**Product**
A long-range FPV quadcopter of the 10-inch propeller class, with a camera in the nose that tilts in flight.

**Who needs it**
Inspection firms that fly along power lines, pipelines and fences. They run their own fleets, and their own workshops mend them.

**Flight**
- 25 minutes per battery at a mean draw of 180 W, on 22.2 V.
- Battery under 100 Wh, the usual limit for carrying it on a passenger flight.
- Take-off mass at most 1.5 kg.
- Full thrust at least twice the weight, for gusts.
- Video and control over 10 km in line of sight.
- Camera view from 25° up to 50° down, with no visible shake from the rotors.

**Handling**
- With only the propellers off, it fits a case with 520 x 420 x 150 mm of room.
- It stands on flat ground without a stand, and takes landings at five times its weight.
- Outdoor use in sun, damp air and drizzle.

**Repair**
- Battery and propellers are changed in the field, each within two minutes.
- A broken arm with its motor is changed in the workshop within half an hour, with hand tools and no soldering.

**Must fit**
- Motors with four M3 holes, in pairs 16 and 19 mm apart across the axis, and an M5 propeller thread.
- Control boards with M3 holes on a 30.5 mm square.
- XT60 battery plugs.
- A USB-C cable for set-up; taking off a small cover is acceptable.

**Volume and maker**
- 3,000 a year.
- The maker has an assembly hall, a small machine shop and a test field. Its suppliers do sheet metal, castings, forgings, extrusions, plastic and rubber moulding, composites, springs, turned parts, circuit boards and wiring.

The designer's answer:

**Energy sets the battery**

Flying 0.42 h at 180 W takes 76 Wh. I use 85% of a pack to spare its cells, so it must hold 89 Wh. Six cells of 4 Ah give 22.2 x 4 = 89 Wh. A 5 Ah pack would hold 111 Wh and break the airline limit. The 4 Ah pack measures 100 x 43 x 55 mm and weighs 460 g.

I work to a take-off mass of 1.25 kg, but size the structure for 1.5 kg. Hover then takes 1.5 x 9.81 / 4 = 3.7 N per rotor, and the thrust target 7.4 N. A landing at five times the weight brings 74 N.

**Rotors beside the hull, on a rectangle**

The battery sits on top, where two straps and one plug free it. A battery inside would need a lid and a deeper hull. The deck is 35 mm above the arms' plane and the battery's top 70 mm, so the propellers, some 24 to 32 mm up, must pass beside the hull. Motors 350 mm apart put the disc's edge 48 mm from the centre line, and the hull is about 35 mm half-wide at that height.

Lengthwise, 268 mm leaves 14 mm between discs. A 268 mm square would bring the discs to 7 mm from the centre line, into the hull. A 350 mm square clears, but the arm's free length grows from 131 to 154 mm and its stiffness falls by more than a third.

Folding arms would pack smaller, but a hinge adds play and mass where stiffness counts. With fixed arms and the antenna laid flat, the aircraft packs into 454 x 379 x 126 mm, so they stay fixed.

**Thrust and motors**

I expect 9.3 N per rotor at 8,000 rpm. Momentum theory asks 80.5 W for that from a 254 mm disc. If the propeller is 65% efficient, the shaft needs 124 W, or 124 / 838 = 0.15 N m. The 2312 motor gives 0.16 N m lasting and 0.25 peak. At 450 rpm per volt it would run at 9,990 rpm unloaded, which leaves room for control. The speed controller draws 33 A at full throttle and up to 48 A while the rotors speed up; pack and XT60 plug bear 60 A in bursts.

The propellers are three-bladed, 10 x 5 inch, moulded in PA6-GF30, two of each hand.

**Arms that ring above the hover speed**

Each arm is a carbon tube, 10 mm outside and 6 mm inside. Full thrust bends it by 9.3 x 131 = 1,220 N mm, only 14 MPa on 85 mm³. Vibration is the real case: hover at 1.5 kg is near 5,000 rpm, or 83 Hz.

With 120 GPa and 427 mm⁴, the tube gives 3EI/L³ = 68 N/mm at the motor. Under about 85 g that is 143 Hz on a rigid root. The plates yield, and I estimate 103 Hz up and down and 112 Hz sideways. This is why the socket runs 71 mm out, deep into the hull's fairing. Ending it at 50 mm would cut the rigid-root figure to 114 Hz, before the plates take their share.

The tube is bonded over 58 mm in its socket. At the motor a slit sleeve pinches it, and a pin at each end stands in a notch of the tube and sets the motor upright. Sockets and mounts are die-cast in A380: at 12,000 of each a year a die pays, and little is left to machine. The castings need draft, and slides for their bores.

**Two plates carry the arms**

The sockets lie between two 6061-T6 plates, 13 mm apart. Full thrust loads the outer pair of socket screws with 9.3 x 190 / 22 = 80 N. A key on each socket slides to the end of a slot in the upper plate, so the arm finds its place by itself. The upper plate is 1.5 mm thick and also roofs the boards under the strap slots; the lower is 2 mm. Both are routed, since 3,000 a year of a flat outline needs no press tool.

**A closed hull for drizzle**

An open frame is lighter and quicker to reach into, but leaves the boards to the rain. I close it with two ASA shells, 1.6 mm thick, that meet at the arms' plane. ASA stands sunlight and lets radio through. The hull is not sealed, because the boards need air: it enters at the camera bay and chin and leaves by side slots and tail vents. The boards need a coat of varnish, and the battery well drains behind the main ones. Six 40 mm spacers pass belly loads to the frame, 74 / 6 = 12 N each on a level landing; one on a corner may put most of the 74 N on a single spacer.

**Tilting the camera in a narrow bay**

A servo in line with the tilt axis would need 27 mm for the cradle plus 26 mm for itself, in an opening 41 mm wide. So the servo stands 40 mm behind, and a 40 mm link between equal levers turns the camera one to one. A torsion spring of up to 6.9 N mm keeps the play on one side; the servo gives 70 N mm lasting. The unit hangs on four silicone dampers.

The bracket is moulded in PA6-GF30, the cradle bent from aluminium sheet, the link cut from acetal, and the pivots turned in brass.

**Antennas and leads**

The video antenna is a limp 160 mm whip on a plastic tail bracket, clear of the metal plates. It slopes down at 45° and bends aside when the aircraft lands. The control antenna stands upright in the plastic tail, over 20 mm behind the upper plate.

Three 1.8 mm leads run inside each tube to a plug under the upper plate. Each lead of the flight controller has its own number of ways, from 2 to 8, and so its own socket.

**Assembly and repair**

The plates are joined first. Each arm is built on the bench, slid in and screwed from above. The camera unit, boards, power socket and video unit follow, then deck, belly, panels, battery and, last, propellers.

To change an arm, take off the battery, four deck screws and six belly screws, unplug the motor and undo four frame screws. The belly comes straight off only with the camera within 15° of level.

**Check against the brief**

- Endurance: to be tested. 180 W gives 25 minutes with nothing to spare; 198 W would give 23.
- Battery: met, 22.2 V and 89 Wh.
- Mass: not shown yet. I aim at 1.25 kg, but adding up the groups may bring 1.4 kg, too near 1.5 for an estimate. All pieces, leads and fitted boards must be weighed, and the shells lightened if the sum exceeds 1.5 kg, since the plates must stay stiff.
- Thrust: to be tested. The estimate is 4 x 9.3 / 14.7 = 2.5 times the limit weight.
- Radio reach: to be tested.
- Camera view: met for the lens axis, 30° up to 60° down. At full upward tilt the nose shows in a picture that reaches more than about 20° above the axis. The lens's picture angle is still to be fixed, and the brow cut back if it shows.
- Shake: to be tested. The whole frame twists at an estimated 70 Hz, which the rotors pass as they speed up. At 1.25 kg they hover close above it, at 77 Hz, and on the way to full thrust, 133 Hz, they cross the arms' 103 and 112 Hz. What the dampers let through at these speeds has to be worked out; if it shows, the dampers must be softer or the plates and tubes stiffer.
- Case: met, 454 x 379 x 126 mm.
- Standing and landing: it stands on its belly, without legs; hard landings are to be tested, once the belly's skin is worked out for a corner landing.
- Weather: drizzle is to be tested, since hull and motors are open to air.
- Field changes: to be timed. Pulling the battery plug is the only hard isolation.
- Arm change: met without soldering as a complete arm; the half hour is to be timed. A motor alone needs its plug unsoldered, because the plug cannot pass the tube.
- Interfaces: met for motors, boards and XT60. USB-C is reached with the left panel off, by one screw.
- Volume: met by the chosen processes, 3,000 a year.

design.py (build123d, millimetres) builds the pieces and their assembly, and ends with product, the parts list, where each made piece names the folder of its shop programs. Its other words: bodies: what moves as one, the first standing still; joins: how the copies of a body hold; joints: a tree, each at 0 in the pose drawn; loops: pins that close a linkage; springs: their two ends; cables: drawn only; order: each copy with the way it comes from, and how far; show: about six seconds of the product at work; in_place: wound, tied or threaded where it sits; yearly: how many are made in a year; spec: the ratings, loads, sizes and flows of such a product; drives: what moves each axis; tools: tool points with their payload; balances: it walks, flies, swims or balances. Part 1 of 3:

FILE: design.py
"""Long-range FPV quadcopter of the 10-inch class, with a closed fuselage and a tilting nose camera.

Heights are taken from the plane of the arms, where the two shells meet. The nose points to -y, and +x is the aircraft's left.
"""

import functools
import math

from build123d import *


# Rotors and arms: front right, rear right, rear left, front left
ROTOR_X, ARM_ROOT, ARM_SWEEP = 175, 33, 30
ARM_REACH = ROTOR_X / math.cos(math.radians(ARM_SWEEP))
CORNERS = [(-1, -1), (-1, 1), (1, 1), (1, -1)]
HANDS = [1, -1, 1, -1]  # 1 turns anticlockwise, seen from above
BLADE_HEADINGS = [-36, -72, -96, -42]
TUBE_D, TUBE_BORE, TUBE_LENGTH = 10, 6, 172  # bought ground to h9, so that it slides into the bored sleeve
ARM_PIN_D, ARM_PIN_LENGTH, ARM_PIN_INSET, NOTCH_W = 2, 4, 3, 2.05  # pins in the socket and the mount stand in notches of the tube, and set the motor upright

# Propeller, 10 x 5 inch. Chords at even steps from root to tip; thickness, and height over the hub's seat, at root and tip
PROP_R, PROP_PITCH, BLADES, ROOT_ANGLE = 127, 127, 3, 30
HUB_D, HUB_H, HUB_BORE = 13, 5.5, 5.05
BLADE_CHORDS = [5.6, 8.2, 12, 15.7, 18.3, 19.4, 19.2, 18.2, 16.8, 15.3, 13.7, 12.1, 10.4, 8.6, 6.7, 4.6]
BLADE_ROOT, BLADE_THICK, BLADE_HEIGHT, BLADE_LAND, BLADE_CAMBER = 4, (2.4, 1), (2.75, 4.2), 0.7, 0.03

# Motor, size 2312
MOTOR_D, BELL_FOOT, BELL_TOP, SHAFT_TOP = 29, 8.3, 24.5, 40.5
MOTOR_BASE_D, MOTOR_BASE_H = 25, 4.5
MOTOR_HOLES = [(Vector(span / 2, 0).rotate(Axis.Z, turn)) for span, turn in ((19, 45), (16, 135), (19, 225), (16, 315))]  # the 16 x 19 M3 motor pattern
STATOR_D, STATOR_BORE, STATOR_FOOT, STATOR_H, SLOTS, POLES = 23.4, 11, 9, 12, 12, 14
AIR_GAP, MAGNET_T, SHAFT_D = 0.25, 1.6, 4
BEARING_D, BEARING_W, BEARING_SEATS = 9, 4, (1.5, 17)  # size 684
BELL_ROOF = BELL_TOP - 1.8
THREAD_TOP, PROP_NUT_H = 35, 4

# Motor mount, measured inward from the motor's axis
CUP_FLOOR, CUP_RIM, CUP_BORE = -4, 5.7, 25.5
SLEEVE_D, SLEEVE_END, TUBE_STOP, SLEEVE_CHAMFER = 12.4, 39, 17, 0.3
LUG_PLACES, LUG_DROP, LUG_R, LUG_HALF = (26.5, 34.5), 8.4, 2.4, 3.9
PINCH_DROP, LUG_SEAT, SPOT_FACE_D = 7.2, 3.5, 4  # the screws pull close to the tube, so that the thin sleeve is stretched and hardly bent
SLIT_W, SLIT_SAW_D, SLIT_SAW_DROP, SLIT_STOP = 1, 25, 16.5, 26
LEAD_WAY_D, LEAD_WAY_Z, MOTOR_SCREW_SEAT = 6, 1, -2.1
PIN_BOSS_D, PIN_BOSS_TOP = 5.4, 7
TUBE_START = ARM_REACH - TUBE_STOP - TUBE_LENGTH

# Fuselage: the corners of its facets on the left side, and its profile (y, z) on the centre plane
WALL, EDGE_R, DECK, BELLY, BEAM = 1.6, 3, 35, -55, 42
NOSE, BROW, SHOULDER, HIP, TAIL = (8, -139.5, 0), (27.5, -126.5, 0), (BEAM, -81, 0), (BEAM, 95, 0), (28, 114, 0)
DECK_FRONT, DECK_REAR, TEMPLE, CROWN = (32.5, -80, DECK), (32.5, 86, DECK), (21.5, -128.5, 16), (21, -99, DECK)
BELLY_FRONT, BELLY_REAR, JAW, HAUNCH, RUMP, DOCK = (27.5, -70, BELLY), (27.5, 42, BELLY), (23, -127, -5), (40, 91, -7), (14, 97, -38), (22, 112, -22)
TOP_LINE = [NOSE[1:], (-137.5, 17), (-131, 23), (-97, DECK), (100, DECK), TAIL[1:]]
KEEL_LINE = [(-93, -42), BELLY_FRONT[1:], (65, BELLY), (97, -38), DOCK[1:], TAIL[1:]]
LIP = (-137.5, -5)
BAY_FOOT, BAY_HEAD, BAY_CHEEK, BAY_BROW = (21, -93, -42), (21, -95, -13), (31.5, -100, -13), (-139, -2.5)
BAY_WINDOW, BAY_SILL = [(20.6, -89), (20.6, -125), (13, -130)], -31  # the level camera passes through it as the belly comes straight down
FAIRING_TIP, FAIRING_H, FAIRING_FLARE, FAIRING_RISE, FAIRING_LOFT = 79, 8.5, 0.04, 0.055, 11.5
FAIRING_LEVELS = [(0, 8.5, BEAM - 0.5, 0, 2, (22, 6)), (FAIRING_LOFT, 3, BEAM - 4.5, 0.7, 0.5, (8, 3))]  # height, half width, side of the hull, set-back, corner, blend radii
TUBE_CLEAR = 1
RIM_TABS = [(side * 39.6, end * 18) for side, end in CORNERS]
VENTS, VENT_SIZE, VENT_TURN = [(22.8, 73), (19.7, 74.5)], (17, 1.6), 74
INLETS, INLET_D, INLET_PITCH, INLET_ROWS = [(side * 16, -83) for side in (-1, 1)], 1.2, 2.4, 4
LAMP_Z, LAMP_W, LAMP_H, LAMP_LEGS = 9.5, 7.5, 12, 2.5
SCREW_WELL_D, M25_CLEAR, M3_CLEAR, M2_CLEAR, PILOT_D = 5, 2.9, 3.4, 2.2, 1.8

# Side panels: outlines as (y, z)
PANEL_FACE, PANEL_T, RECESS_TOP = 26.8, 1.4, -38
RECESS = [(-58.5, -58), (90, -58), (90, RECESS_TOP), (-38.5, RECESS_TOP)]
PANEL = [(-54, -54.2), (43, -54.2), (68, RECESS_TOP - 0.6), (-38.5, RECESS_TOP - 0.6)]
PANEL_SLOTS, PANEL_SLOT, PANEL_SCREW_Z = [(-36, -49.7), (36, -49.7)], (15, 3.6), -48
PORT_TOP, PORT_SILL = -41.5, -52.4
PORTS = [[(-8, PORT_SILL), (-8, PORT_TOP), (-37, PORT_TOP), (-48, PORT_SILL)], [(8, PORT_SILL), (44, PORT_SILL), (44, PORT_TOP), (8, PORT_TOP)]]
PANEL_RIB_Y, PANEL_RIB, INSERT_D, INSERT_LENGTH = 22, (26, 1), 4, 4
PANEL_SEAT, WASHER_D, WASHER_T = PANEL_FACE - PANEL_T, 9, 0.8

# Tail bracket and rod antenna
FIN_TIP, FIN_ROOT, FIN_KNEE, FIN_WALL = (3.4, 152, -34.5), (12, 106, -36), (125, -4.5), 1.5
FIN_NOTCH, FIN_SCREWS, FIN_PAD, COAX_Z = [(7.5, 90), (6.5, 119), (-6.5, 119), (-7.5, 90)], (-10, -18), 110.2, -26.7
FIN_HOLLOW_END = 144.5
ROD_FOOT, ROD_SLOPE, ROD_D, ROD_LENGTH = (0, 154.5, -37.3), 45, 4.5, 160
COLLAR_D, COLLAR_H, ROD_SHOULDER_D = 9.4, 11.5, 7
STUD_D, STUD_PITCH, STUD_LENGTH = 5, 0.8, 8  # the antenna's hollow M5 stud
SEAT_D, SEAT_LENGTH, COAX_WAY_D, COAX_WAY_LENGTH = 6.4, 9.5, 4, 18  # the brass insert that takes it, and the way of its lead
HOVER = -ROD_FOOT[2] + ROD_LENGTH * math.sin(math.radians(ROD_SLOPE)) + ROD_D / 2 * math.cos(math.radians(ROD_SLOPE))

# Battery, its well and its straps
BATTERY_W, BATTERY_L, BATTERY_TOP = 43, 100, 70
WELL_FLOOR, WELL_PLAY, PAD_T = 14, 0.9, 1
PAD_SIZE, PAD_CORNER_R = (BATTERY_W + 0.7, 88), 2
WELL_FEET = [(side * 18.5, y) for side in (-1, 1) for y in (-18, 0, 18)]
DRAIN_Y, DRAIN_SIZE = 47.5, (10, 3)  # the well drains behind the boards
STRAP_Y, STRAP_W, STRAP_T, STRAP_SLOT_X, STRAP_KNEE = 36, 15, 1.2, 28, 55

# XT60E1 power socket: it stands on the frame, so that the deck lifts off past it
POWER_SOCKET_Y, POWER_SPACER, XT60_BODY, XT60_FLANGE, XT60_EAR = 72, 20, (16, 8.4, 14.5), (34, 16, 2.5), 4.5
XT60_PITCH, XT60_PIN_D, XT60_DEPTH, XT60_CUP, XT60_GRIP, XT60_SCREWS = 7.2, 3.5, 7.5, 4, 14, (-12.5, 12.5)

# Arm sockets, measured along the arm. They reach far into the fairings, so that the arms ring at 103 and 112 Hz, well above the rotors' 83 Hz in hover
SOCKET_H, SOCKET_FROM, SOCKET_TIP, SOCKET_BORE, SOCKET_LEAD_D, SOCKET_STOCK = 6.5, 8.5, 71, 10.1, 8, 0.25
SOCKET_SECTIONS, SOCKET_FLANK = [(SOCKET_FROM, 6.9, 6), (SOCKET_FROM + 1, 7.4, SOCKET_H), (50, 7.4, SOCKET_H), (SOCKET_TIP, 6.55, SOCKET_H)], 25.5  # place, half width, half height; lean of the flanks
SOCKET_LUGS, SOCKET_LUG_Y, SOCKET_LUG_R, SOCKET_HOLE_D, SOCKET_DRAFT = (12, 34), 7.5, 3.1, 2.7, 2
SOCKET_SCREWS = [(along, side * SOCKET_LUG_Y) for along in SOCKET_LUGS for side in (-1, 1)]
KEY_FROM, KEY_TO, KEY_H, KEYWAY_W, KEY_PLAY = 20, 42, 1.4, 6, 0.15  # a key on the socket slides to the end of a slot in the upper plate

# Centre frame: two plates with the arm sockets between them. The upper one roofs the boards under the strap slots
UPPER_PLATE_T, LOWER_PLATE_T, PLATE_CORNER_R = 1.5, 2, 3
UPPER_PLATE = [(19, -118), (19, -84), (30, -75), (30, -61), (37.5, -46), (37.5, 46), (30, 61), (30, 77), (8, 77), (8, 61)]
LOWER_PLATE = [(29, -62), (37.6, -46), (37.6, -40), (23, -26), (23, 26), (37.6, 40), (37.6, 46), (29, 62)]
UPPER_WINDOWS = [(0, -67, 20, 12), (0, 2, 27, 49)]  # x, y, width, length; the second lets a driver reach the video unit's screws
LOWER_WINDOWS = [(0, -11, 18, 22), (0, 14, 10, 16)]
BELLY_SPACER, DECK_SPACER, SPACER_FLATS, SPACER_THREAD = 40, 20, 4.5, 8
PRESS_NUT_HOLE, PRESS_NUT_D, PRESS_NUT_H = 4.2, 5.6, 1.5
PLATE_POSTS = [(side * 18.5, -6) for side in (-1, 1)]
SUNK_SCREWS = [(side * 18.5, y) for side in (-1, 1) for y in (-57, 45)]
BELLY_SCREWS = SUNK_SCREWS + PLATE_POSTS
DECK_SCREWS = [(side * 25, end * 71) for side, end in CORNERS]
FRAME_TOP, FRAME_BOTTOM = SOCKET_H + UPPER_PLATE_T, -SOCKET_H - LOWER_PLATE_T
DECK_SEAT, BELLY_SEAT = FRAME_TOP + DECK_SPACER + WALL, FRAME_BOTTOM - BELLY_SPACER - WALL
POWER_SOCKET_Z = FRAME_TOP + POWER_SPACER + XT60_EAR

# Board stack on the 30.5 mm M3 pattern, and the radios
STACK_Y, STACK_PITCH, STACK_HOLE_D, STACK_STANDOFF, STACK_SPACER, GROMMET_D, GROMMET_H, BOARD_T = -31.5, 30.5, 4, 8, 7, 6, 2, 1.6
STACK_HOLES = [(side * STACK_PITCH / 2, end * STACK_PITCH / 2) for side, end in CORNERS]
FLIGHT_BOARD_Z = FRAME_BOTTOM - STACK_STANDOFF - GROMMET_H - BOARD_T
SPEED_BOARD_Z = FLIGHT_BOARD_Z - STACK_SPACER - 2 * GROMMET_H - BOARD_T
FLIGHT_BOARD, BOARD_CORNER_R = (42, 42), 2
SPEED_BOARD = [(13.5, -34), (13.5, -22), (28.5, -22), (28.5, 22), (13.5, 22), (13.5, 50)]
PHASE_PAD_X, PHASE_PADS_Y, PHASE_HOLE_D = 26.2, (3.5, 10.5, 17.5), 1.6
PLUG_ROW, PLUG_MOUTH, PLUG_HEIGHT = FLIGHT_BOARD[0] / 2 - 3.4, 2, BOARD_T + 1.4
FLIGHT_PLUGS = {"speed": (4, -PLUG_ROW, 0), "servo": (-6.5, -PLUG_ROW, 0), "satellite": (-PLUG_ROW, -4, -90), "lamp": (-PLUG_ROW, 6, -90),
                "video": (-5, PLUG_ROW, 180), "receiver": (5.5, PLUG_ROW, 180), "service": (PLUG_ROW, -0.5, 90)}  # JST SH sockets: x, y, turn of the mouth from -y
SPEED_PLUG = (4, -30.6, 0)
SUPPLY_PADS, SUPPLY_HOLE_D = [(-7, 45.5), (7, 45.5)], 3
VIDEO_Y, VIDEO_SIZE, VIDEO_FEET, VIDEO_PITCH, VIDEO_FINS, VIDEO_FAN_D = 13, (29, 29, 12), 4, 20, 4, 19
VIDEO_HOLES = [(side * VIDEO_PITCH / 2, end * VIDEO_PITCH / 2) for side, end in CORNERS]
VIDEO_SOCKETS, VIDEO_SOCKET_DROP, VIDEO_SOCKET_LENGTH = {"supply": -6, "antenna": 0.5, "camera": 6.5}, 9.5, 3  # on its rear face
GNSS_Y, GNSS_SIZE, RECEIVER_Y, RECEIVER_SIZE = -95, (20, 20, 8), 56, (18, 11, 4)

# The control dipole stands upright on a rib in the plastic tail, clear of the centre plates
DIPOLE_AT, DIPOLE_LENGTH, DIPOLE_BLOCK = (-12, 100, -2.5), 56, (10, 5, 4)
DIPOLE_RIB_T, DIPOLE_RIB_DRAFT = 1, 0.55

# MR30 plugs of the arms, under the edges of the upper plate; y is measured from the middle
MR30_X, MR30_Y, MR30_BODY, MR30_PITCH, MR30_PIN_D = 29.5, 12.2, (11.7, 5.4), 3.5, 2
MR30_SOCKET, MR30_NOSE, MR30_PLUG = 5.5, 6, 11.5
MR30_Z = SOCKET_H - MR30_BODY[1] / 2

# Service board: its USB-C socket hangs under it and looks through the rear slot of the left panel
SERVICE_SIZE, SERVICE_AT, SERVICE_Z, SERVICE_HOLE_D = (14, 26), (18.3, 29), -48, 2.5
SERVICE_HOLES, SERVICE_PLUG = [(-3.8, -2.5), (-3.8, 9)], (0.3, -9.6, 0)
SERVICE_SCREWS = [(x + SERVICE_AT[0], y + SERVICE_AT[1]) for x, y in SERVICE_HOLES]

# Camera and its tilt drive
TILT_Y, TILT_Z, TILT_RANGE = -118, -23, (-30, 60)
CAMERA_W, CAMERA_D, CAMERA_H, LENS_X, LENS_D, FLOOD_X, FLOOD_SIZE = 25, 20, 16, -4, 11, 7.8, (7.4, 13.5)
CRADLE_T, CRADLE_BEND_R, CRADLE_H, CHEEK_D, LEVER, LEVER_EYE_D = 1.2, 1.2, 11, 15, 11, 6
LEVER_LEAN = sum(TILT_RANGE) / 2
LEVER_PIN = Vector(0, 0, LEVER).rotate(Axis.X, -LEVER_LEAN)
CHEEK_FACE, CRADLE_PLAY = CAMERA_W / 2 + CRADLE_T, 0.6
CRADLE_BACK = CAMERA_D / 2 + CRADLE_PLAY
BUSH_D, BUSH_BORE, BUSH_LENGTH, BUSH_CHAMFER, BUSH_FLANGE_D, BUSH_FLANGE_T, EYE_BORE = 3.45, 2.1, 3.3, 0.2, 5.5, 0.6, 3.5
DRUM_STEPS, SPOOL_STEPS, HEAD_ROOM_D = [(13, 3)], [(6, 2.35), (9, 0.55)], 4.1  # diameter and length of what follows the journal on the right pivot, and on the left pivot and the lever
LINK_LENGTH, LINK_T, LINK_EYE_D, LINK_W = 40, 3, 6.4, 3.4
SPRING_WIRE, SPRING_R, SPRING_PITCH, SPRING_TURNS, SPRING_FREE = 0.4, 3.5, 0.42, 4, 90  # 2.7 to 6.9 N mm over the tilt keep pivot, link and servo gears on one flank
SPRING_ANCHOR, SPRING_HOLE_D, SPRING_HOOK, SPRING_HOOK_R, SPRING_LEG = 9, 1, 2, 0.8, 11.5
SPRING_X = CHEEK_FACE + BUSH_LENGTH + 0.25
SPRING_HOLE = (TILT_Y + SPRING_ANCHOR, TILT_Z - (SPRING_HOLE_D - SPRING_WIRE) / 2)
SPRING_IN = 180 - math.degrees(math.asin(SPRING_R / SPRING_ANCHOR))  # headings of its fixed leg, and of the leg that lies in the lever's spool
SPRING_OUT = 90 - LEVER_LEAN + math.degrees(math.asin((SPRING_R + SPOOL_STEPS[0][0] / 2 + SPRING_WIRE / 2) / LEVER))
SPRING_FIXED_LEG = math.sqrt(SPRING_ANCHOR**2 - SPRING_R**2) - SPRING_HOOK_R
SPRING_COIL = 360 * SPRING_TURNS + SPRING_OUT - SPRING_IN
SERVO_Y = TILT_Y + LINK_LENGTH
SERVO_BOTTOM, SERVO_TAB, SERVO_TAB_T, SERVO_TOP, SERVO_CAP = -17, -1.2, 2.2, 5.3, 9.3
SERVO_W, SERVO_ENDS, SERVO_SCREWS, HORN_T = 12, (-6, 16.5), (-8.5, 19), 1.6
BRACKET_WALL_Y, BRACKET_T, BRACKET_HALF, BRACKET_ENDS, BRACKET_FOOT, BRACKET_DRAFT = -88, 2, 19, (-121, -71), -34, 0.6
YOKE_X, YOKE_T, YOKE_EYES, POST = 15.55, 3.1, {-1: 13, 1: 8}, 4.4
CRADLE_LEAD_HOLE, BRACKET_LEAD_HOLE = (-6, 5), (-9, -4.2)  # x and diameter; x and z
DAMPERS, DAMPER_NECK = [(side * 14, y) for side in (-1, 1) for y in (-112, -77)], 3.5

ARMS = [Location((0, end * ARM_ROOT, 0), (0, 0, 90 - side * (90 - end * ARM_SWEEP))) for side, end in CORNERS]
MOTORS = [arm * Pos(ARM_REACH, 0) for arm in ARMS]
FRAME_SCREWS = [tuple((arm * Pos(*spot)).position)[:2] for arm in ARMS for spot in SOCKET_SCREWS]
DIPOLE_PLANE = Plane(DIPOLE_AT, x_dir=Vector(0, 0, 1).rotate(Axis.Y, -DIPOLE_RIB_DRAFT), z_dir=Vector(1, 0, 0).rotate(Axis.Y, -DIPOLE_RIB_DRAFT))
ROD_WAY = Vector(0, 1, 0).rotate(Axis.X, -ROD_SLOPE)
ROD_PLANE = Plane(ROD_FOOT, x_dir=(1, 0, 0), z_dir=ROD_WAY)
UP = (Align.CENTER, Align.CENTER, Align.MIN)
DOWN = (Align.CENTER, Align.CENTER, Align.MAX)


def mirrored(half):
    """The whole outline, from the corners of its left half."""
    return [*half, *((-x, y) for x, y in reversed(half))]


def facet(corners, within):
    """The plane through three corners, facing away from a point within."""
    a, b, c = map(Vector, corners)
    normal = (b - a).cross(c - a).normalized()
    return Plane(a, z_dir=normal if normal.dot(a - Vector(within)) > 0 else -normal)


def facets(sides, profiles, within=(0, 0, -4)):
    """A left and a right facet for each three corners, and one across for each stretch of the profiles."""
    pairs = [facet([(side * x, y, z) for x, y, z in corners], within) for corners in sides for side in (1, -1)]
    return pairs + [facet([(0, *a), (1, *a), (0, *b)], within) for line in profiles for a, b in zip(line, line[1:])]


UPPER_FACETS = facets([(SHOULDER, HIP, DECK_FRONT), (SHOULDER, BROW, DECK_FRONT), (BROW, NOSE, TEMPLE), (DECK_FRONT, TEMPLE, CROWN), (HIP, TAIL, DECK_REAR)], [TOP_LINE, [(0, -8), (1, -8)]])
LOWER_FACETS = facets([(SHOULDER, HIP, BELLY_FRONT), (SHOULDER, BROW, BELLY_FRONT), (BROW, NOSE, JAW), (HAUNCH, BELLY_REAR, RUMP), (HIP, TAIL, DOCK)], [KEEL_LINE, [NOSE[1:], LIP], [(0, 8), (1, 8)]])
BAY_FACETS = facets([(BAY_FOOT, BAY_HEAD, BAY_CHEEK)], [[BAY_FOOT[1:], BAY_HEAD[1:]], [BAY_CHEEK[1:], BAY_BROW]], within=(0, -130, -40))
FIN_FACETS = facets([(FIN_TIP, FIN_ROOT, (FIN_ROOT[0] - 1, FIN_ROOT[1], 0)), (FIN_TIP, FIN_ROOT, (0, FIN_TIP[1], FIN_TIP[2] - 0.2)),
                     ((0, *FIN_KNEE), (0, FIN_TIP[1], -30), (FIN_TIP[0], FIN_TIP[1], -30.3)), ((0, *FIN_KNEE), (0, FIN_ROOT[1], -2), (FIN_ROOT[0], FIN_ROOT[1], -2.6))],
                    [[(FIN_TIP[1], 0), (FIN_TIP[1], 1)], [(85, 0), (85, 1)]], within=(0, 120, -20))
NOSE_WAY = (Vector(0, *TOP_LINE[1]) - Vector(0, *TOP_LINE[0])).normalized()
LAMP_PLANE = Plane(Vector(0, *TOP_LINE[0]) + NOSE_WAY * LAMP_Z, x_dir=(1, 0, 0), z_dir=NOSE_WAY.rotate(Axis.X, 90))


def faceted(planes, inset=0.0, radius=0.0):
    """The block that the facets leave, set in by inset, with its edges rounded."""
    with BuildPart() as block:
        Box(400, 400, 300)
        for plane in planes:
            split(bisect_by=plane.offset(-inset - radius), keep=Keep.BOTTOM)
        if radius:
            offset(amount=radius, kind=Kind.ARC)
    return block.part


def fairing_outline(height, half, side, back, corner, blends, inset):
    """The plan of the rear left arm's fairing at one height, blended into the side of the hull."""
    half, side, tip = half - 1.1 * inset, side - 1.05 * inset, FAIRING_TIP - back - inset
    cos, sin = math.cos(math.radians(ARM_SWEEP)), math.sin(math.radians(ARM_SWEEP))
    spot = lambda along, aside: (along * cos - aside * sin, ARM_ROOT + along * sin + aside * cos)
    flanks = []
    for way, radius in zip((-1, 1), blends):
        along = (side + way * sin * (half + tip * FAIRING_FLARE)) / (cos + way * FAIRING_FLARE * sin)
        root = spot(along, way * (half + (tip - along) * FAIRING_FLARE))
        end = root[1] + way * (radius + inset + 0.5) * math.tan(math.radians(45 + way * ARM_SWEEP / 2))
        flanks.append([(side - 5, end), (side, end), root, spot(tip - 2 * corner, way * (half + 2 * corner * FAIRING_FLARE)), spot(tip, way * (half - corner))])
    with BuildSketch(Plane.XY.offset(height)) as outline:
        Polygon(*flanks[0], *reversed(flanks[1]), align=None)
        for flank, radius in zip(flanks, blends):
            fillet(outline.vertices().sort_by_distance((*flank[2], 0))[0], radius + inset)
    return outline.sketch


@functools.cache
def fairings(inset):
    """The upper halves of the four fairings through which the arms leave the hull."""
    with BuildPart() as horns:
        loft([fairing_outline(*level, inset) for level in FAIRING_LEVELS], ruled=True)
        top = Plane(ARMS[2] * Pos(FAIRING_TIP, 0, FAIRING_H - inset) * Rot(0, math.degrees(math.atan(FAIRING_RISE)), 0))
        split(bisect_by=top, keep=Keep.BOTTOM)
        mirror(about=Plane.XZ)
        mirror(about=Plane.YZ)
    return horns.part


@functools.cache
def tube_ways():
    with BuildPart() as ways:
        with BuildSketch(*[Plane(arm * Pos(FAIRING_TIP - 5, 0) * Rot(0, 90, 0)) for arm in ARMS]):
            Circle((TUBE_D + TUBE_CLEAR) / 2)
        extrude(amount=80)
    return ways.part


@functools.cache
def upper_body(inset):
    """The solid form of the upper shell, set in by inset: its skin at 0, its room at WALL."""
    with BuildPart() as body:
        add(faceted(UPPER_FACETS, inset, EDGE_R - inset))
        split(bisect_by=Plane.XY)
        add(fairings(inset))
        with BuildSketch(Plane.XY.offset(DECK)):
            RectangleRounded(BATTERY_W + 2 * (WELL_PLAY + inset), BATTERY_L + 2 * (WELL_PLAY + inset), 2 + inset)
        extrude(amount=WELL_FLOOR - inset - DECK, taper=1, mode=Mode.SUBTRACT)
        with BuildSketch(Plane.XY.offset(DECK)):
            with Locations(*DECK_SCREWS):
                Circle(SCREW_WELL_D / 2 + 0.1 + inset)
        extrude(amount=DECK_SEAT - inset - DECK, taper=1.5, mode=Mode.SUBTRACT)
    return body.part


@functools.cache
def lamp_opening():
    with BuildPart() as opening:
        with BuildSketch(LAMP_PLANE.offset(0.5)):
            RectangleRounded(LAMP_W + 0.8, LAMP_H + 0.8, 1.6)
        extrude(amount=-WALL - 0.5, taper=8)
    return opening.part


@functools.cache
def make_upper_shell():
    with BuildPart() as shell:
        add(upper_body(0))
        add(upper_body(WALL), mode=Mode.SUBTRACT)
        add(tube_ways(), mode=Mode.SUBTRACT)
        add(lamp_opening(), mode=Mode.SUBTRACT)
        with BuildSketch(Plane.XY.offset(WELL_FLOOR - WALL)):  # feet that set the battery's weight on the frame
            with Locations(*WELL_FEET):
                SlotOverall(8, 1.3)
        extrude(amount=FRAME_TOP - WELL_FLOOR + WALL, taper=1)
        with BuildSketch(Plane.XY.offset(DECK)):  # strap slots, and the opening for the battery's plug
            with Locations(*[(side * STRAP_SLOT_X, end * STRAP_Y) for side, end in CORNERS]):
                RectangleRounded(STRAP_T + 1.2, STRAP_W + 2, 0.6)
            with Locations((0, POWER_SOCKET_Y)):
                RectangleRounded(XT60_BODY[0] + 1.4, XT60_BODY[1] + 1.8, 1.5)
        extrude(amount=-WALL - 0.2, mode=Mode.SUBTRACT)
        with BuildSketch(Plane.XY.offset(WELL_FLOOR)):
            with Locations((0, DRAIN_Y)):
                SlotOverall(*DRAIN_SIZE)
        extrude(amount=-WALL, mode=Mode.SUBTRACT)
        with Locations(*[(x, y, DECK_SEAT) for x, y in DECK_SCREWS]):
            Hole(M25_CLEAR / 2, WALL)
    return shell.part


@functools.cache
def side_recess(inset):
    """What the left side panel's seat takes out of the hull."""
    with BuildPart() as recess:
        with BuildSketch(Plane.YZ.offset(PANEL_SEAT - inset)) as floor:
            Polygon(*RECESS, align=None)
            if inset:
                offset(amount=inset, kind=Kind.INTERSECTION)
        with BuildSketch(Plane.YZ.offset(PANEL_SEAT + 90)):
            Polygon(*RECESS, align=None)
            offset(amount=inset + 3, kind=Kind.INTERSECTION)
        loft(ruled=True)
        if inset:  # draft on the inner face of the seat
            split(bisect_by=Plane((PANEL_SEAT - inset, 0, BELLY), z_dir=Vector(1, 0, 0).rotate(Axis.Y, 1)))
    return recess.part


@functools.cache
def lower_body(inset):
    """The solid form of the lower shell, set in by inset: its skin at 0, its room at WALL."""
    with BuildPart() as body:
        add(faceted(LOWER_FACETS, inset, EDGE_R - inset))
        split(bisect_by=Plane.XY, keep=Keep.BOTTOM)
        add(fairings(inset).mirror(Plane.XY))
        add(faceted(BAY_FACETS, -inset), mode=Mode.SUBTRACT)
        add([side_recess(inset), side_recess(inset).mirror(Plane.YZ)], mode=Mode.SUBTRACT)
        with BuildSketch(Plane.XY.offset(BELLY)):
            with Locations(*BELLY_SCREWS):
                Circle(SCREW_WELL_D / 2 + 0.1 + inset)
        extrude(amount=BELLY_SEAT + inset - BELLY, taper=1.5, mode=Mode.SUBTRACT)
    return body.part


@functools.cache
def bay_window():
    with BuildPart() as window:
        with BuildSketch():
            Polygon(*reversed(mirrored(BAY_WINDOW)), align=None)
        extrude(amount=BAY_SILL, taper=1)
    return window.part


@functools.cache
def side_ports():
    """The service ports behind the left side panel, and the hole for its insert."""
    with BuildPart() as ports:
        with BuildSketch(Plane.YZ.offset(PANEL_SEAT)) as openings:
            for port in PORTS:
                Polygon(*port, align=None)
            fillet(openings.vertices(), 1)
        extrude(amount=-WALL - 0.4, taper=2)
        with BuildSketch(Plane.YZ.offset(PANEL_SEAT)):
            with Locations((0, PANEL_SCREW_Z)):
                Circle(INSERT_D / 2)
        extrude(amount=-INSERT_LENGTH - 0.4)
    return ports.part


@functools.cache
def tail_holes():
    """For the tail bracket's screws."""
    with BuildPart() as holes:
        with BuildSketch(Plane.XZ.offset(-FIN_PAD)):
            with Locations(*[(0, z) for z in FIN_SCREWS]):
                Circle(1.25)
        extrude(amount=-50)
    return holes.part


@functools.cache
def make_lower_shell():
    with BuildPart() as inside:
        with BuildSketch(Plane.XY.offset(BELLY + WALL / 2)):  # blocks for the side panels' inserts
            with Locations((PANEL_SEAT - 2.5, 0), (2.5 - PANEL_SEAT, 0)):
                Rectangle(4, 7.4)
        extrude(amount=PANEL_SCREW_Z + 3.6 - BELLY - WALL / 2, taper=0.6)
        with BuildSketch(Plane.XY.offset(BELLY + WALL / 2)):  # bosses for the service board
            with Locations(*SERVICE_SCREWS):
                Circle(2.4)
        extrude(amount=SERVICE_Z - BELLY - WALL / 2, taper=1)
        with BuildSketch(Plane.XY.offset(DOCK[2] - 2)):  # a square seat for the tail bracket's screws
            with Locations((0, FIN_PAD + 2)):
                Rectangle(6.4, 4.2)
        extrude(amount=FIN_SCREWS[0] + 3 - DOCK[2] + 2, taper=0.6)
        with BuildSketch(Plane.XY.offset(-12)):  # tabs that locate the upper shell
            with Locations(*RIM_TABS):
                Rectangle(4, 1.4)
        extrude(amount=15, taper=0.6)
        with BuildSketch(Plane.XY.offset(DIPOLE_AT[2])):  # the rib for the control dipole
            with Locations((DIPOLE_AT[0], DIPOLE_AT[1] - DIPOLE_BLOCK[1] / 2)):
                Rectangle(DIPOLE_RIB_T, 20, align=(Align.MAX, Align.MIN))
        seat = inside.pending_faces[0]
        extrude(amount=DIPOLE_BLOCK[0] / 2, taper=DIPOLE_RIB_DRAFT)
        extrude(seat, amount=RUMP[2] - DIPOLE_AT[2], taper=-DIPOLE_RIB_DRAFT)
        add(faceted(LOWER_FACETS[:-1] + [Plane.XY], WALL / 2).fuse(faceted(UPPER_FACETS, WALL + 0.15) & faceted(LOWER_FACETS[:-1], WALL / 2)), mode=Mode.INTERSECT)
    with BuildPart() as shell:
        add(lower_body(0))
        add(lower_body(WALL), mode=Mode.SUBTRACT)
        add(inside.part)
        add([tube_ways(), bay_window(), tail_holes(), side_ports(), side_ports().mirror(Plane.YZ)], mode=Mode.SUBTRACT)
        with BuildSketch(Plane.XY.offset(SERVICE_Z)):
            with Locations(*SERVICE_SCREWS):
                Circle(PILOT_D / 2 + 0.03)
        extrude(amount=BELLY + WALL - SERVICE_Z - 0.1, taper=0.5, mode=Mode.SUBTRACT)
        with BuildSketch(Plane.XY.offset(BELLY)):  # air inlets in the chin, outlets at the rear, and the way of the antenna's cable
            with Locations(*INLETS):
                with GridLocations(INLET_PITCH, INLET_PITCH, INLET_ROWS, INLET_ROWS):
                    Circle(INLET_D / 2)
            for side in (1, -1):
                with Locations(*[(side * x, y) for x, y in VENTS]):
                    SlotOverall(*VENT_SIZE, rotation=side * VENT_TURN)
            with Locations((0, DOCK[1] - 5.5)):
                Circle(2.2)
        extrude(amount=DOCK[2] - BELLY, mode=Mode.SUBTRACT)
        with Locations(*[(x, y, BELLY_SEAT + WALL) for x, y in BELLY_SCREWS]):
            Hole(M25_CLEAR / 2, WALL)
    return shell.part


def side_panel(side):
    """Lies in the plane of y and z, its back at x = 0."""
    with BuildPart() as panel:
        with BuildSketch(Plane.YZ) as plate:
            Polygon(*PANEL, align=None)
            fillet(plate.vertices(), 1)
            with Locations(*PANEL_SLOTS):
                RectangleRounded(*PANEL_SLOT, 1, mode=Mode.SUBTRACT)
            with Locations((0, PANEL_SCREW_Z)):
                Circle(M3_CLEAR / 2, mode=Mode.SUBTRACT)
        extrude(amount=PANEL_T)
        with BuildSketch(Plane.YZ):  # ribs that locate it in the ports
            with Locations(*[(end * PANEL_RIB_Y, PORT_TOP - 0.7) for end in (-1, 1)]):
                SlotOverall(*PANEL_RIB)
        extrude(amount=-WALL, taper=1)
        if side < 0:
            mirror(about=Plane.YZ, mode=Mode.REPLACE)
    return panel.part


def make_side_panel_left():
    return side_panel(1)


def make_side_panel_right():
    return side_panel(-1)


def make_nose_window():
    """The lens of the status lamp; z points out of the hull's face."""
    with BuildPart() as window:
        with BuildSketch(Plane.XY.offset(-WALL)):
            RectangleRounded(LAMP_W, LAMP_H, 1.2)
        extrude(amount=WALL, taper=2)
        with BuildSketch(Plane.XY.offset(-WALL)):  # flange
            RectangleRounded(LAMP_W + 3, LAMP_H + 1.6, 1.5)
        extrude(amount=-1.1, taper=2)
        with BuildSketch(Plane.XY.offset(-WALL - 1.1)):  # holder for the lamp
            Circle(2.8)
        extrude(amount=-4, taper=1.5)
        with Locations((0, 0, -WALL - 0.8)):
            Cylinder(1.65, 5, align=DOWN, mode=Mode.SUBTRACT)
    return window.part


def fin_notch():
    """The tail bracket is open underneath at its root."""
    with BuildPart() as notch:
        with BuildSketch(Plane.XY.offset(FIN_ROOT[2] - 3)):
            Polygon(*FIN_NOTCH, align=None)
        extrude(amount=7)
    return notch.part


def antenna_seat(bore):
    """The half section of the antenna's insert, with the waist that keys it in the collar; z points along the rod."""
    skin = SEAT_D / 2
    return [(bore / 2, 0), (skin, 0), (skin, -3.5), (skin - 0.25, -3.75), (skin - 0.25, 3.75 - SEAT_LENGTH), (skin, 3.5 - SEAT_LENGTH), (skin, -SEAT_LENGTH), (bore / 2, -SEAT_LENGTH)]


def seat_room():
    """What the insert and the pin that carries it in the mould leave free in the tail bracket."""
    with BuildPart() as room:
        with Locations(ROD_PLANE):
            add(make_turned(*antenna_seat(0)))
            Cylinder(COAX_WAY_D / 2, COAX_WAY_LENGTH, align=DOWN)
    return room.part


def make_tail_bracket():
    """Shaped against the hull; its own origin is the foot of the rod."""
    with BuildPart() as bracket:
        add(faceted(FIN_FACETS, radius=1))
        with BuildSketch(ROD_PLANE):
            Circle(COLLAR_D / 2)
        extrude(amount=-COLLAR_H)
        fillet(bracket.faces().filter_by(GeomType.PLANE).sort_by(Axis((0, 0, 0), ROD_WAY))[-1].edges(), 0.8)
        add([faceted(FIN_FACETS + [Plane.ZX.offset(FIN_HOLLOW_END)], FIN_WALL), fin_notch(), seat_room()], mode=Mode.SUBTRACT)
        with BuildPart():  # screw bosses
            with BuildSketch(Plane.XZ.offset(-FIN_TIP[1])):
                with Locations(*[(0, z) for z in FIN_SCREWS]):
                    Circle(2.6)
            extrude(amount=FIN_TIP[1] - FIN_PAD, taper=0.6)
            add(faceted(FIN_FACETS, FIN_WALL / 2), mode=Mode.INTERSECT)
        with BuildSketch(Plane.XZ.offset(-FIN_PAD)):
            with Locations(*[(0, z) for z in FIN_SCREWS]):
                Circle(PILOT_D / 2 + 0.03)
        extrude(amount=-11, taper=0.5, mode=Mode.SUBTRACT)
        add(faceted(LOWER_FACETS), mode=Mode.SUBTRACT)
        add(bracket.part.translate(-Vector(ROD_FOOT)), mode=Mode.REPLACE)
    return bracket.part


def blade_stations():
    """Radius, chord, thickness and height of each section."""
    spans = [n / (len(BLADE_CHORDS) - 1) for n in range(len(BLADE_CHORDS))]
    return [(BLADE_ROOT + span * (PROP_R - BLADE_ROOT), chord, BLADE_THICK[0] + span * (BLADE_THICK[1] - BLADE_THICK[0]), BLADE_HEIGHT[1] - (1 - span) ** 4 * (BLADE_HEIGHT[1] - BLADE_HEIGHT[0]))
            for span, chord in zip(spans, BLADE_CHORDS)]


def blade_line(station, share, hand):
    """A point on a blade's camber line; share runs from -1 at the trailing edge to 1 at the leading edge."""
    radius, chord, _, height = station
    angle = (math.atan(PROP_PITCH / (2 * math.pi * radius)) ** -6 + math.radians(ROOT_ANGLE) ** -6) ** (-1 / 6)  # a true helix, which levels off toward the root
    return Vector(radius, hand * share * chord / 2 * math.cos(angle), height + share * chord / 2 * math.sin(angle) + BLADE_CAMBER * chord * (0.5 - share**2))


def blade_section(station, hand):
    shares, fullness = (-1, -0.4, 0.35, 0.8, 1), (0, 0.65, 1, 0.6, 0)
    half = [Vector(0, 0, (BLADE_LAND + (station[2] - BLADE_LAND) * full) / 2) for full in fullness]
    back, face = ([blade_line(station, share, hand) + rise * way for share, rise in zip(shares, half)] for way in (1, -1))
    with BuildLine() as section:
        Spline(*back)
        Line(back[-1], face[-1])
        Spline(*reversed(face))
        Line(face[0], back[0])
    return Face(section.wire())


def propeller(hand):
    with BuildPart() as blade:
        loft([blade_section(station, hand) for station in blade_stations()])
    with BuildPart() as prop:
        with BuildSketch():
            Circle(HUB_D / 2)
        extrude(amount=HUB_H, taper=1)
        with PolarLocations(0, BLADES):
            add(blade.part)
        with Locations((0, 0, HUB_H)):
            Hole(HUB_BORE / 2)
    return prop.part


def make_propeller_ccw():
    return propeller(1)


def make_propeller_cw():
    return propeller(-1)


def mount_casting():
    """The motor mount before its sleeve is bored and slit. The motor's axis is z, and the sleeve points to -x."""
    with BuildPart() as mount:
        with BuildSketch(Plane.XZ):
            Polygon((0, CUP_FLOOR), (MOTOR_D / 2 - 0.6, CUP_FLOOR), (MOTOR_D / 2 - 0.1, CUP_FLOOR + 0.5), (MOTOR_D / 2, 0), (MOTOR_D / 2 - 0.15, CUP_RIM), (0, CUP_RIM), align=None)
        revolve(axis=Axis.Z)
        with BuildSketch():
            Polygon((-SLEEVE_END, 0), (-10, 0), (-10, 3.8), (1 - TUBE_STOP, SLEEVE_D / 2), (-SLEEVE_END, SLEEVE_D / 2), align=None)
        revolve(axis=Axis.X)
        with BuildPart():
            with BuildSketch(Plane.XZ):
                for place in LUG_PLACES:
                    with BuildLine():
                        end = CenterArc((-place, -LUG_DROP), LUG_R, 195, 150)
                        Polyline(end @ 1, (LUG_R + 1.3 - place, -3), (-LUG_R - 1.3 - place, -3), end @ 0)
                    make_face()
            extrude(amount=LUG_HALF + 1, both=True)
            for side in (1, -1):
                split(bisect_by=Plane((0, side * LUG_HALF, -LUG_DROP), z_dir=Vector(0, side, 0).rotate(Axis.X, -2 * side)), keep=Keep.BOTTOM)
        with BuildSketch(Plane.XY.offset(TUBE_D / 2)):  # boss for the pin
            with Locations((-TUBE_STOP - ARM_PIN_INSET, 0)):
                Circle(PIN_BOSS_D / 2)
        extrude(amount=PIN_BOSS_TOP - TUBE_D / 2, taper=10)
        with BuildSketch(Plane.XY.offset(CUP_RIM + 1)):
            Circle(CUP_BORE / 2 + 0.35)
        extrude(amount=-CUP_RIM - 1, taper=3, mode=Mode.SUBTRACT)
        with BuildSketch(Plane.XY.offset(CUP_FLOOR - 1)):
            with Locations(*MOTOR_HOLES):
                Circle(3.2)
        extrude(amount=MOTOR_SCREW_SEAT - CUP_FLOOR + 1, taper=4, mode=Mode.SUBTRACT)
        with BuildSketch(Plane.XY.offset(CUP_FLOOR)):
            Circle(3.7)
        extrude(amount=-CUP_FLOOR, taper=4, mode=Mode.SUBTRACT)
        with BuildSketch():
            with Locations(*MOTOR_HOLES):
                Circle(M3_CLEAR / 2 + 0.1)
        extrude(amount=MOTOR_SCREW_SEAT, taper=3, mode=Mode.SUBTRACT)
        add(lead_way(), mode=Mode.SUBTRACT)
    return mount.part


def lead_way():
    with BuildPart() as way:
        with BuildSketch(Plane.YZ.offset(-TUBE_STOP - 1)):
            with Locations((0, LEAD_WAY_Z)):
                Circle(LEAD_WAY_D / 2)
        extrude(amount=TUBE_STOP + 1 - CUP_BORE / 2 + 2, taper=3)
    return way.part


def make_motor_mount():
    with BuildPart() as mount:
        add(mount_casting())
        with Locations(Plane((-SLEEVE_END, 0, 0), z_dir=(-1, 0, 0))):
            CounterSinkHole(TUBE_D / 2, TUBE_D / 2 + SLEEVE_CHAMFER, SLEEVE_END - TUBE_STOP, 90)
        with BuildSketch(Plane.XZ):
            SlotCenterPoint((-SLEEVE_END, -SLIT_SAW_DROP), (-SLIT_STOP, -SLIT_SAW_DROP), SLIT_SAW_D)
        extrude(amount=SLIT_W / 2, both=True, mode=Mode.SUBTRACT)
        with Locations(*[Plane((-place, LUG_SEAT, -PINCH_DROP), z_dir=(0, 1, 0)) for place in LUG_PLACES]):
            Cylinder(SPOT_FACE_D / 2, 2, align=UP, mode=Mode.SUBTRACT)
            Cylinder(M2_CLEAR / 2, LUG_SEAT, align=DOWN, mode=Mode.SUBTRACT)
            Cylinder(1, 3 * LUG_HALF, align=DOWN, mode=Mode.SUBTRACT)
        with Locations((-TUBE_STOP - ARM_PIN_INSET, 0, PIN_BOSS_TOP)):
            Hole(ARM_PIN_D / 2, ARM_PIN_LENGTH)
    return mount.part


def socket_section(place, half, high):
    """A hexagon, like the room in the fairing."""
    top = half - high * math.tan(math.radians(SOCKET_FLANK))
    with BuildSketch(Plane.YZ.offset(place)) as section:
        Polygon(*mirrored([(top, -high), (half, 0), (top, high)]), align=None)
    return section.sketch


def socket_lead_way():
    with BuildPart() as way:
        with BuildSketch(Plane.YZ.offset(SOCKET_FROM)):
            Circle(SOCKET_LEAD_D / 2 - SOCKET_STOCK)
        extrude(amount=TUBE_START - SOCKET_FROM + SOCKET_STOCK, taper=SOCKET_DRAFT)
    return way.part


def socket_casting():
    """The arm socket before it is bored; x runs along the arm."""
    with BuildPart() as socket:
        with BuildSketch():
            with Locations(*[(along, 0) for along in SOCKET_LUGS]):
                SlotCenterToCenter(2 * SOCKET_LUG_Y, 2 * SOCKET_LUG_R, rotation=90)
        extrude(amount=SOCKET_H, taper=SOCKET_DRAFT)
        chamfer(socket.edges().group_by(Axis.Z)[-1], 0.3)
        mirror(about=Plane.XY)
        loft([socket_section(*section) for section in SOCKET_SECTIONS], ruled=True)
        with BuildSketch():
            with Locations(*SOCKET_SCREWS):
                Circle(SOCKET_HOLE_D / 2)
        extrude(amount=SOCKET_H, both=True, taper=-SOCKET_DRAFT, mode=Mode.SUBTRACT)
        with BuildSketch(Plane.XY.offset(SOCKET_H)):
            with Locations(((KEY_FROM + KEY_TO) / 2, 0)):
                SlotOverall(KEY_TO - KEY_FROM, KEYWAY_W - KEY_PLAY)
        extrude(amount=KEY_H, taper=SOCKET_DRAFT)
        add(socket_lead_way(), mode=Mode.SUBTRACT)
    return socket.part


def make_arm_socket():
    """The tube is bonded in, against the shoulder; the finished arm slides between the centre plates."""
    with BuildPart() as socket:
        add(socket_casting())
        with Locations(Plane.YZ.offset(SOCKET_TIP)):
            CounterSinkHole(SOCKET_BORE / 2, SOCKET_BORE / 2 + SLEEVE_CHAMFER, SOCKET_TIP - TUBE_START, 90)
            Hole(SOCKET_LEAD_D / 2)
        with Locations((TUBE_START + ARM_PIN_INSET, 0, SOCKET_H)):
            Hole(ARM_PIN_D / 2, ARM_PIN_LENGTH)
    return socket.part


def plate_outline(half, windows, keyed_arms=()):
    with BuildSketch() as outline:
        Polygon(*mirrored(half), align=None)
        fillet(outline.vertices(), PLATE_CORNER_R)
        for x, y, width, length in windows:
            with Locations((x, y)):
                RectangleRounded(width, length, PLATE_CORNER_R, mode=Mode.SUBTRACT)
        for arm in keyed_arms:
            with Locations(arm * Pos(KEY_TO, 0)):
                SlotOverall(2 * (KEY_TO - KEY_FROM), KEYWAY_W, mode=Mode.SUBTRACT)
            fillet(outline.vertices().sort_by_distance((arm * Pos(KEY_TO, 0)).position)[:2], 1)
    return outline.sketch


# Holes of the centre plates: diameter, diameter of the countersink, places
UPPER_HOLES = [(M25_CLEAR, 0, FRAME_SCREWS + PLATE_POSTS + DECK_SCREWS), (M3_CLEAR, 0, [(x, POWER_SOCKET_Y) for x in XT60_SCREWS]), (DAMPER_NECK, 0, DAMPERS)]
LOWER_HOLES = [(PRESS_NUT_HOLE, 0, FRAME_SCREWS), (M25_CLEAR, 0, PLATE_POSTS), (M25_CLEAR, 5.7, SUNK_SCREWS), (M3_CLEAR, 6.8, [(x, y + STACK_Y) for x, y in STACK_HOLES]),
               (M2_CLEAR, 0, [(x, y + VIDEO_Y) for x, y in VIDEO_HOLES])]


def centre_plate(outline, holes, thickness):
    """Its top is at z = 0."""
    with BuildPart() as plate:
        extrude(outline, amount=-thickness)
        for diameter, countersink, places in holes:
            with Locations(*places):
                if countersink:
                    CounterSinkHole(diameter / 2, countersink / 2, counter_sink_angle=90)
                else:
                    Hole(diameter / 2)
    return plate.part


def make_upper_plate():
    return centre_plate(plate_outline(UPPER_PLATE, UPPER_WINDOWS, ARMS), UPPER_HOLES, UPPER_PLATE_T)


def make_lower_plate():
    return centre_plate(plate_outline(LOWER_PLATE, LOWER_WINDOWS), LOWER_HOLES, LOWER_PLATE_T)


def make_battery_pad():
    with BuildPart() as pad:
        with BuildSketch():
            RectangleRounded(*PAD_SIZE, PAD_CORNER_R)
        extrude(amount=PAD_T)
    return pad.part


def bracket_moulding():
    """The camera bracket before it is drilled: a wall with a roof, two yoke arms in front and two servo posts behind."""
    front = Plane.XZ.offset(BRACKET_T - BRACKET_WALL_Y)
    back = Plane.XZ.offset(-BRACKET_WALL_Y)
    with BuildPart() as bracket:
        with BuildSketch(back):
            with Locations((0, (BRACKET_FOOT + BRACKET_T / 2) / 2)):
                Rectangle(2 * BRACKET_HALF, BRACKET_T / 2 - BRACKET_FOOT)
            with Locations((BRACKET_HALF, TILT_Z + LEVER - 0.8)):  # way for the horn and link
                RectangleRounded(21, 11.4, 1.5, mode=Mode.SUBTRACT)
            with Locations(BRACKET_LEAD_HOLE):
                Circle(2, mode=Mode.SUBTRACT)
        extrude(amount=BRACKET_T)
        with BuildSketch(front):
            Rectangle(2 * BRACKET_HALF, BRACKET_T)
        extrude(amount=BRACKET_WALL_Y - BRACKET_T - BRACKET_ENDS[0], taper=BRACKET_DRAFT)
        with BuildSketch(back):
            Rectangle(2 * BRACKET_HALF, BRACKET_T)
        extrude(amount=BRACKET_WALL_Y - BRACKET_ENDS[1], taper=BRACKET_DRAFT)
        with BuildSketch(back):
            with Locations(*[(SERVO_TAB - POST / 2, TILT_Z + z) for z in SERVO_SCREWS]):
                Rectangle(POST, POST)
            with Locations((SERVO_TAB - POST / 2, -BRACKET_T / 2)):
                Rectangle(POST, BRACKET_T)
        extrude(amount=BRACKET_WALL_Y - SERVO_Y - 3.5, taper=BRACKET_DRAFT)
        for side, eye in YOKE_EYES.items():
            with BuildPart():
                with BuildSketch(front):
                    with Locations((side * YOKE_X, TILT_Z)):
                        Rectangle(YOKE_T, eye + 0.6)
                extrude(amount=BRACKET_WALL_Y - TILT_Y + eye / 2, taper=BRACKET_DRAFT)
                with BuildSketch(Plane.YZ):
                    with Locations((TILT_Y, TILT_Z)):
                        Rectangle(eye, 2 * eye, align=(Align.MAX, Align.CENTER))
                        Circle(eye / 2 + 0.05, mode=Mode.SUBTRACT)
                extrude(amount=BRACKET_HALF, both=True, mode=Mode.SUBTRACT)
    return bracket.part

def make_camera_bracket():
    with BuildPart() as bracket:
        add(bracket_moulding())
        with Locations(*[(x, y, 0) for x, y in DAMPERS]):
            Cylinder(DAMPER_NECK / 2, BRACKET_T, mode=Mode.SUBTRACT)
        with Locations((0, TILT_Y, TILT_Z)):
            Cylinder(EYE_BORE / 2, 2 * BRACKET_HALF, rotation=(0, 90, 0), mode=Mode.SUBTRACT)
        with Locations(*[(SERVO_TAB - POST / 2, SERVO_Y, TILT_Z + z) for z in SERVO_SCREWS]):
            Cylinder(PILOT_D / 2, POST, rotation=(0, 90, 0), mode=Mode.SUBTRACT)
        with Locations((YOKE_X, *SPRING_HOLE)):
            Cylinder(SPRING_HOLE_D / 2, YOKE_T, rotation=(0, 90, 0), mode=Mode.SUBTRACT)
    return bracket.part


def cradle_cheek(side):
    """The outline (y, z) of a cheek about the tilt axis, back to where its bend begins; the left one carries the lever."""
    with BuildSketch() as cheek:
        Circle(CHEEK_D / 2)
        Rectangle(CRADLE_BACK - CRADLE_BEND_R, CRADLE_H, align=(Align.MIN, Align.CENTER))
        if side > 0:
            with BuildLine(mode=Mode.PRIVATE) as lever:
                Line((0, 0), (LEVER_PIN.Y, LEVER_PIN.Z))
            SlotArc(lever.wire(), LEVER_EYE_D)
    return cheek.sketch


def make_camera_cradle():
    """A U of sheet round the camera's back; the tilt axis is x."""
    with BuildPart() as cradle:
        with BuildSketch() as plan:
            RectangleRounded(2 * CHEEK_FACE, 2 * (CRADLE_BACK + CRADLE_T), CRADLE_BEND_R + CRADLE_T)
            RectangleRounded(CAMERA_W, 2 * CRADLE_BACK, CRADLE_BEND_R, mode=Mode.SUBTRACT)
            split(bisect_by=Plane.XZ.offset(CRADLE_BEND_R - CRADLE_BACK), keep=Keep.BOTTOM)
        extrude(amount=CRADLE_H / 2, both=True)
        for side in (1, -1):
            with BuildSketch(Plane.YZ.offset(side * CAMERA_W / 2)):
                add(cradle_cheek(side))
                Circle(M2_CLEAR / 2, mode=Mode.SUBTRACT)
                if side > 0:
                    with Locations((LEVER_PIN.Y, LEVER_PIN.Z)):
                        Circle(M2_CLEAR / 2, mode=Mode.SUBTRACT)
            extrude(amount=side * CRADLE_T)
        with Locations(Plane((CRADLE_LEAD_HOLE[0], CRADLE_BACK + CRADLE_T, 0), z_dir=(0, 1, 0))):
            Hole(CRADLE_LEAD_HOLE[1] / 2, CRADLE_T)
    return cradle.part


def make_tilt_link():
    """Its eyes are reamed."""
    with BuildPart() as link:
        with BuildSketch() as plan:
            Rectangle(LINK_LENGTH, LINK_W)
            with GridLocations(LINK_LENGTH, 0, 2, 1):
                Circle(LINK_EYE_D / 2)
            fillet([corner for corner in plan.vertices() if abs(abs(corner.Y) - LINK_W / 2) < 0.01], 2)
        extrude(amount=LINK_T)
        with GridLocations(LINK_LENGTH, 0, 2, 1):
            Hole(EYE_BORE / 2)
    return link.part


def stepped_bush(steps):
    """Screwed tight on the cradle or horn; the eye runs on its journal. The screw's head is sunk where the steps are longer than a plain flange."""
    level = BUSH_LENGTH
    with BuildPart() as bush:
        Cylinder(BUSH_D / 2, BUSH_LENGTH, align=UP)
        chamfer(bush.edges().sort_by(Axis.Z)[0], BUSH_CHAMFER)
        for diameter, length in steps:
            with Locations((0, 0, level)):
                Cylinder(diameter / 2, length, align=UP)
            level += length
        Hole(BUSH_BORE / 2)
        with Locations((0, 0, BUSH_LENGTH + BUSH_FLANGE_T)):
            Cylinder(HEAD_ROOM_D / 2, level, align=UP, mode=Mode.SUBTRACT)
    return bush.part


def make_pivot_bush():
    return stepped_bush([(BUSH_FLANGE_D, BUSH_FLANGE_T)])


def make_pivot_drum():
    return stepped_bush(DRUM_STEPS)


def make_spring_spool():
    return stepped_bush(SPOOL_STEPS)


def spring_path():
    """Hook, fixed leg, coil and moving leg; the tilt axis is z, and x points aft."""
    coil = Helix(SPRING_PITCH, SPRING_PITCH * SPRING_COIL / 360, SPRING_R).rotate(Axis.Z, SPRING_IN - 90)
    along = coil % 0
    rise, heel = (coil @ 0).cross(along).normalized(), coil @ 0 - along * SPRING_FIXED_LEG
    knee = heel - (along + rise) * SPRING_HOOK_R
    with BuildLine() as path:
        Line(knee - rise * SPRING_HOOK, knee)
        TangentArc(knee, heel, tangent=rise)
        Line(heel, coil @ 0)
        add(coil)
        Line(coil @ 1, coil @ 1 + coil % 1 * SPRING_LEG)
    return path.wire()


def make_tilt_spring():
    """Hooks into the left yoke arm, is wound round one spool and bears on the other."""
    path = spring_path()
    with BuildPart() as spring:
        with BuildSketch(Plane(path @ 0, z_dir=path % 0)):
            Circle(SPRING_WIRE / 2)
        sweep(path=path)
    return spring.part


def make_flight_board():
    with BuildPart() as board:
        with BuildSketch():
            RectangleRounded(*FLIGHT_BOARD, BOARD_CORNER_R)
            with Locations(*STACK_HOLES):
                Circle(STACK_HOLE_D / 2, mode=Mode.SUBTRACT)
        extrude(amount=BOARD_T)
    return board.part


def make_speed_board():
    """The four-channel speed controller."""
    with BuildPart() as board:
        with BuildSketch() as outline:
            Polygon(*mirrored(SPEED_BOARD), align=None)
            fillet(outline.vertices(), BOARD_CORNER_R)
            with Locations(*STACK_HOLES):
                Circle(STACK_HOLE_D / 2, mode=Mode.SUBTRACT)
            with Locations(*[(side * PHASE_PAD_X, end * y) for side, end in CORNERS for y in PHASE_PADS_Y]):
                Circle(PHASE_HOLE_D / 2, mode=Mode.SUBTRACT)
            with Locations(*SUPPLY_PADS):
                Circle(SUPPLY_HOLE_D / 2, mode=Mode.SUBTRACT)
        extrude(amount=BOARD_T)
    return board.part


def make_service_board():
    with BuildPart() as board:
        with BuildSketch():
            RectangleRounded(*SERVICE_SIZE, 1)
            with Locations(*SERVICE_HOLES):
                Circle(SERVICE_HOLE_D / 2, mode=Mode.SUBTRACT)
        extrude(amount=BOARD_T)
    return board.part


HEADS = {("cap", 2): (3.8, 2), ("cap", 2.5): (4.5, 2.5), ("button", 2.5): (4.7, 1.4), ("button", 3): (5.7, 1.65), ("pan", 2.2): (4.2, 1.8), ("sunk", 2.5): (5.6, 1.55), ("sunk", 3): (6.7, 1.85)}


def make_screw(head, size, length):
    across, high = HEADS[head, size]
    crown = {"cap": [(across / 2, 0), (across / 2, 0.9 * high), (0.45 * across, high), (0, high)], "sunk": [(size / 2, -high), (across / 2, 0), (0, 0)]}
    dome = [(across / 2, 0), (across / 2, 0.2 * high), (0.4 * across, 0.65 * high), (0.22 * across, high), (0, high)]
    profile = crown[head] if head == "sunk" else [(size / 2, 0), *crown.get(head, dome)]
    with BuildPart() as screw:
        with BuildSketch(Plane.XZ):
            Polygon((0, -length), (size / 2, -length), *profile, align=None)
        revolve(axis=Axis.Z)
        with BuildSketch(Plane.XY.offset(profile[-1][1])):
            RegularPolygon(0.36 * size, 6)
        extrude(amount=-0.55 * high, mode=Mode.SUBTRACT)
    return screw.part


def make_lock_nut(size, flats, body, high):
    with BuildPart() as nut:
        with BuildSketch():
            RegularPolygon(flats / 2, 6, major_radius=False)
        extrude(amount=body)
        Cylinder(0.46 * flats, high, align=UP)
        Hole(size / 2)
    return nut.part


def make_propeller_nut():
    with BuildPart() as nut:
        with BuildSketch():
            RegularPolygon(4, 6, major_radius=False)
        extrude(amount=PROP_NUT_H - 1.6)
        with Locations((0, 0, PROP_NUT_H - 1.6)):
            Cone(3.9, 3, 1.6, align=UP)
        Hole(2.5)
    return nut.part


def make_standoff(flats, size, length, depth):
    """Hexagonal, and tapped so deep from each end."""
    with BuildPart() as standoff:
        with BuildSketch():
            RegularPolygon(flats / 2, 6, major_radius=False)
        extrude(amount=length)
        with Locations(Pos(0, 0, length), Rot(180, 0, 0)):
            Cylinder(size / 2, depth, align=DOWN, mode=Mode.SUBTRACT)
    return standoff.part


def make_press_nut():
    """Its knurled shank broaches itself into the plate; z = 0 is the plate's face."""
    return make_turned((1.25, -PRESS_NUT_H), (PRESS_NUT_HOLE / 2, -PRESS_NUT_H), (PRESS_NUT_HOLE / 2, 0), (PRESS_NUT_D / 2, 0), (PRESS_NUT_D / 2, PRESS_NUT_H), (1.25, PRESS_NUT_H))


def make_dowel():
    rim, top = ARM_PIN_D / 2, ARM_PIN_LENGTH
    return make_turned((0, 0), (rim - 0.2, 0), (rim, 0.2), (rim, top - 0.2), (rim - 0.2, top), (0, top))


def make_arm_tube():
    """Lies along x; the notches at its ends are in line."""
    with BuildPart() as tube:
        with BuildSketch(Plane.YZ):
            Circle(TUBE_D / 2)
            Circle(TUBE_BORE / 2, mode=Mode.SUBTRACT)
        extrude(amount=TUBE_LENGTH)
        with BuildSketch():
            with Locations((0, 0), (TUBE_LENGTH, 0)):
                SlotCenterToCenter(2 * ARM_PIN_INSET + 1, NOTCH_W)
        extrude(amount=TUBE_D, mode=Mode.SUBTRACT)
    return tube.part


def make_ring(outside, bore, length):
    with BuildPart() as ring:
        Cylinder(outside / 2, length, align=UP)
        Hole(bore / 2)
    return ring.part


def make_turned(*profile):
    """A round part, from its half section (radius, z)."""
    with BuildPart() as turned:
        with BuildSketch(Plane.XZ):
            Polygon(*profile, align=None)
        revolve(axis=Axis.Z)
    return turned.part


def make_motor_base():
    top = BEARING_SEATS[1] + BEARING_W
    with BuildPart() as base:
        Cylinder(MOTOR_BASE_D / 2, BELL_FOOT - 0.8, align=UP)
        with Locations((0, 0, MOTOR_BASE_H)):
            Cylinder(MOTOR_BASE_D / 2 - 0.8, BELL_FOOT, align=UP, mode=Mode.SUBTRACT)
        Cylinder(STATOR_BORE / 2, top, align=UP)
        Hole(BEARING_D / 2 - 0.6)
        Cylinder(BEARING_D / 2, BEARING_SEATS[0] + BEARING_W, align=UP, mode=Mode.SUBTRACT)
        with Locations((0, 0, BEARING_SEATS[1])):
            Cylinder(BEARING_D / 2, BEARING_W, align=UP, mode=Mode.SUBTRACT)
        with Locations(*MOTOR_HOLES):
            Cylinder(1.5, MOTOR_BASE_H, align=UP, mode=Mode.SUBTRACT)
        with Locations((-MOTOR_BASE_D / 2, 0, 0)):  # the leads leave here
            Box(9, 5, MOTOR_BASE_H + 1, align=UP, mode=Mode.SUBTRACT)
    return base.part
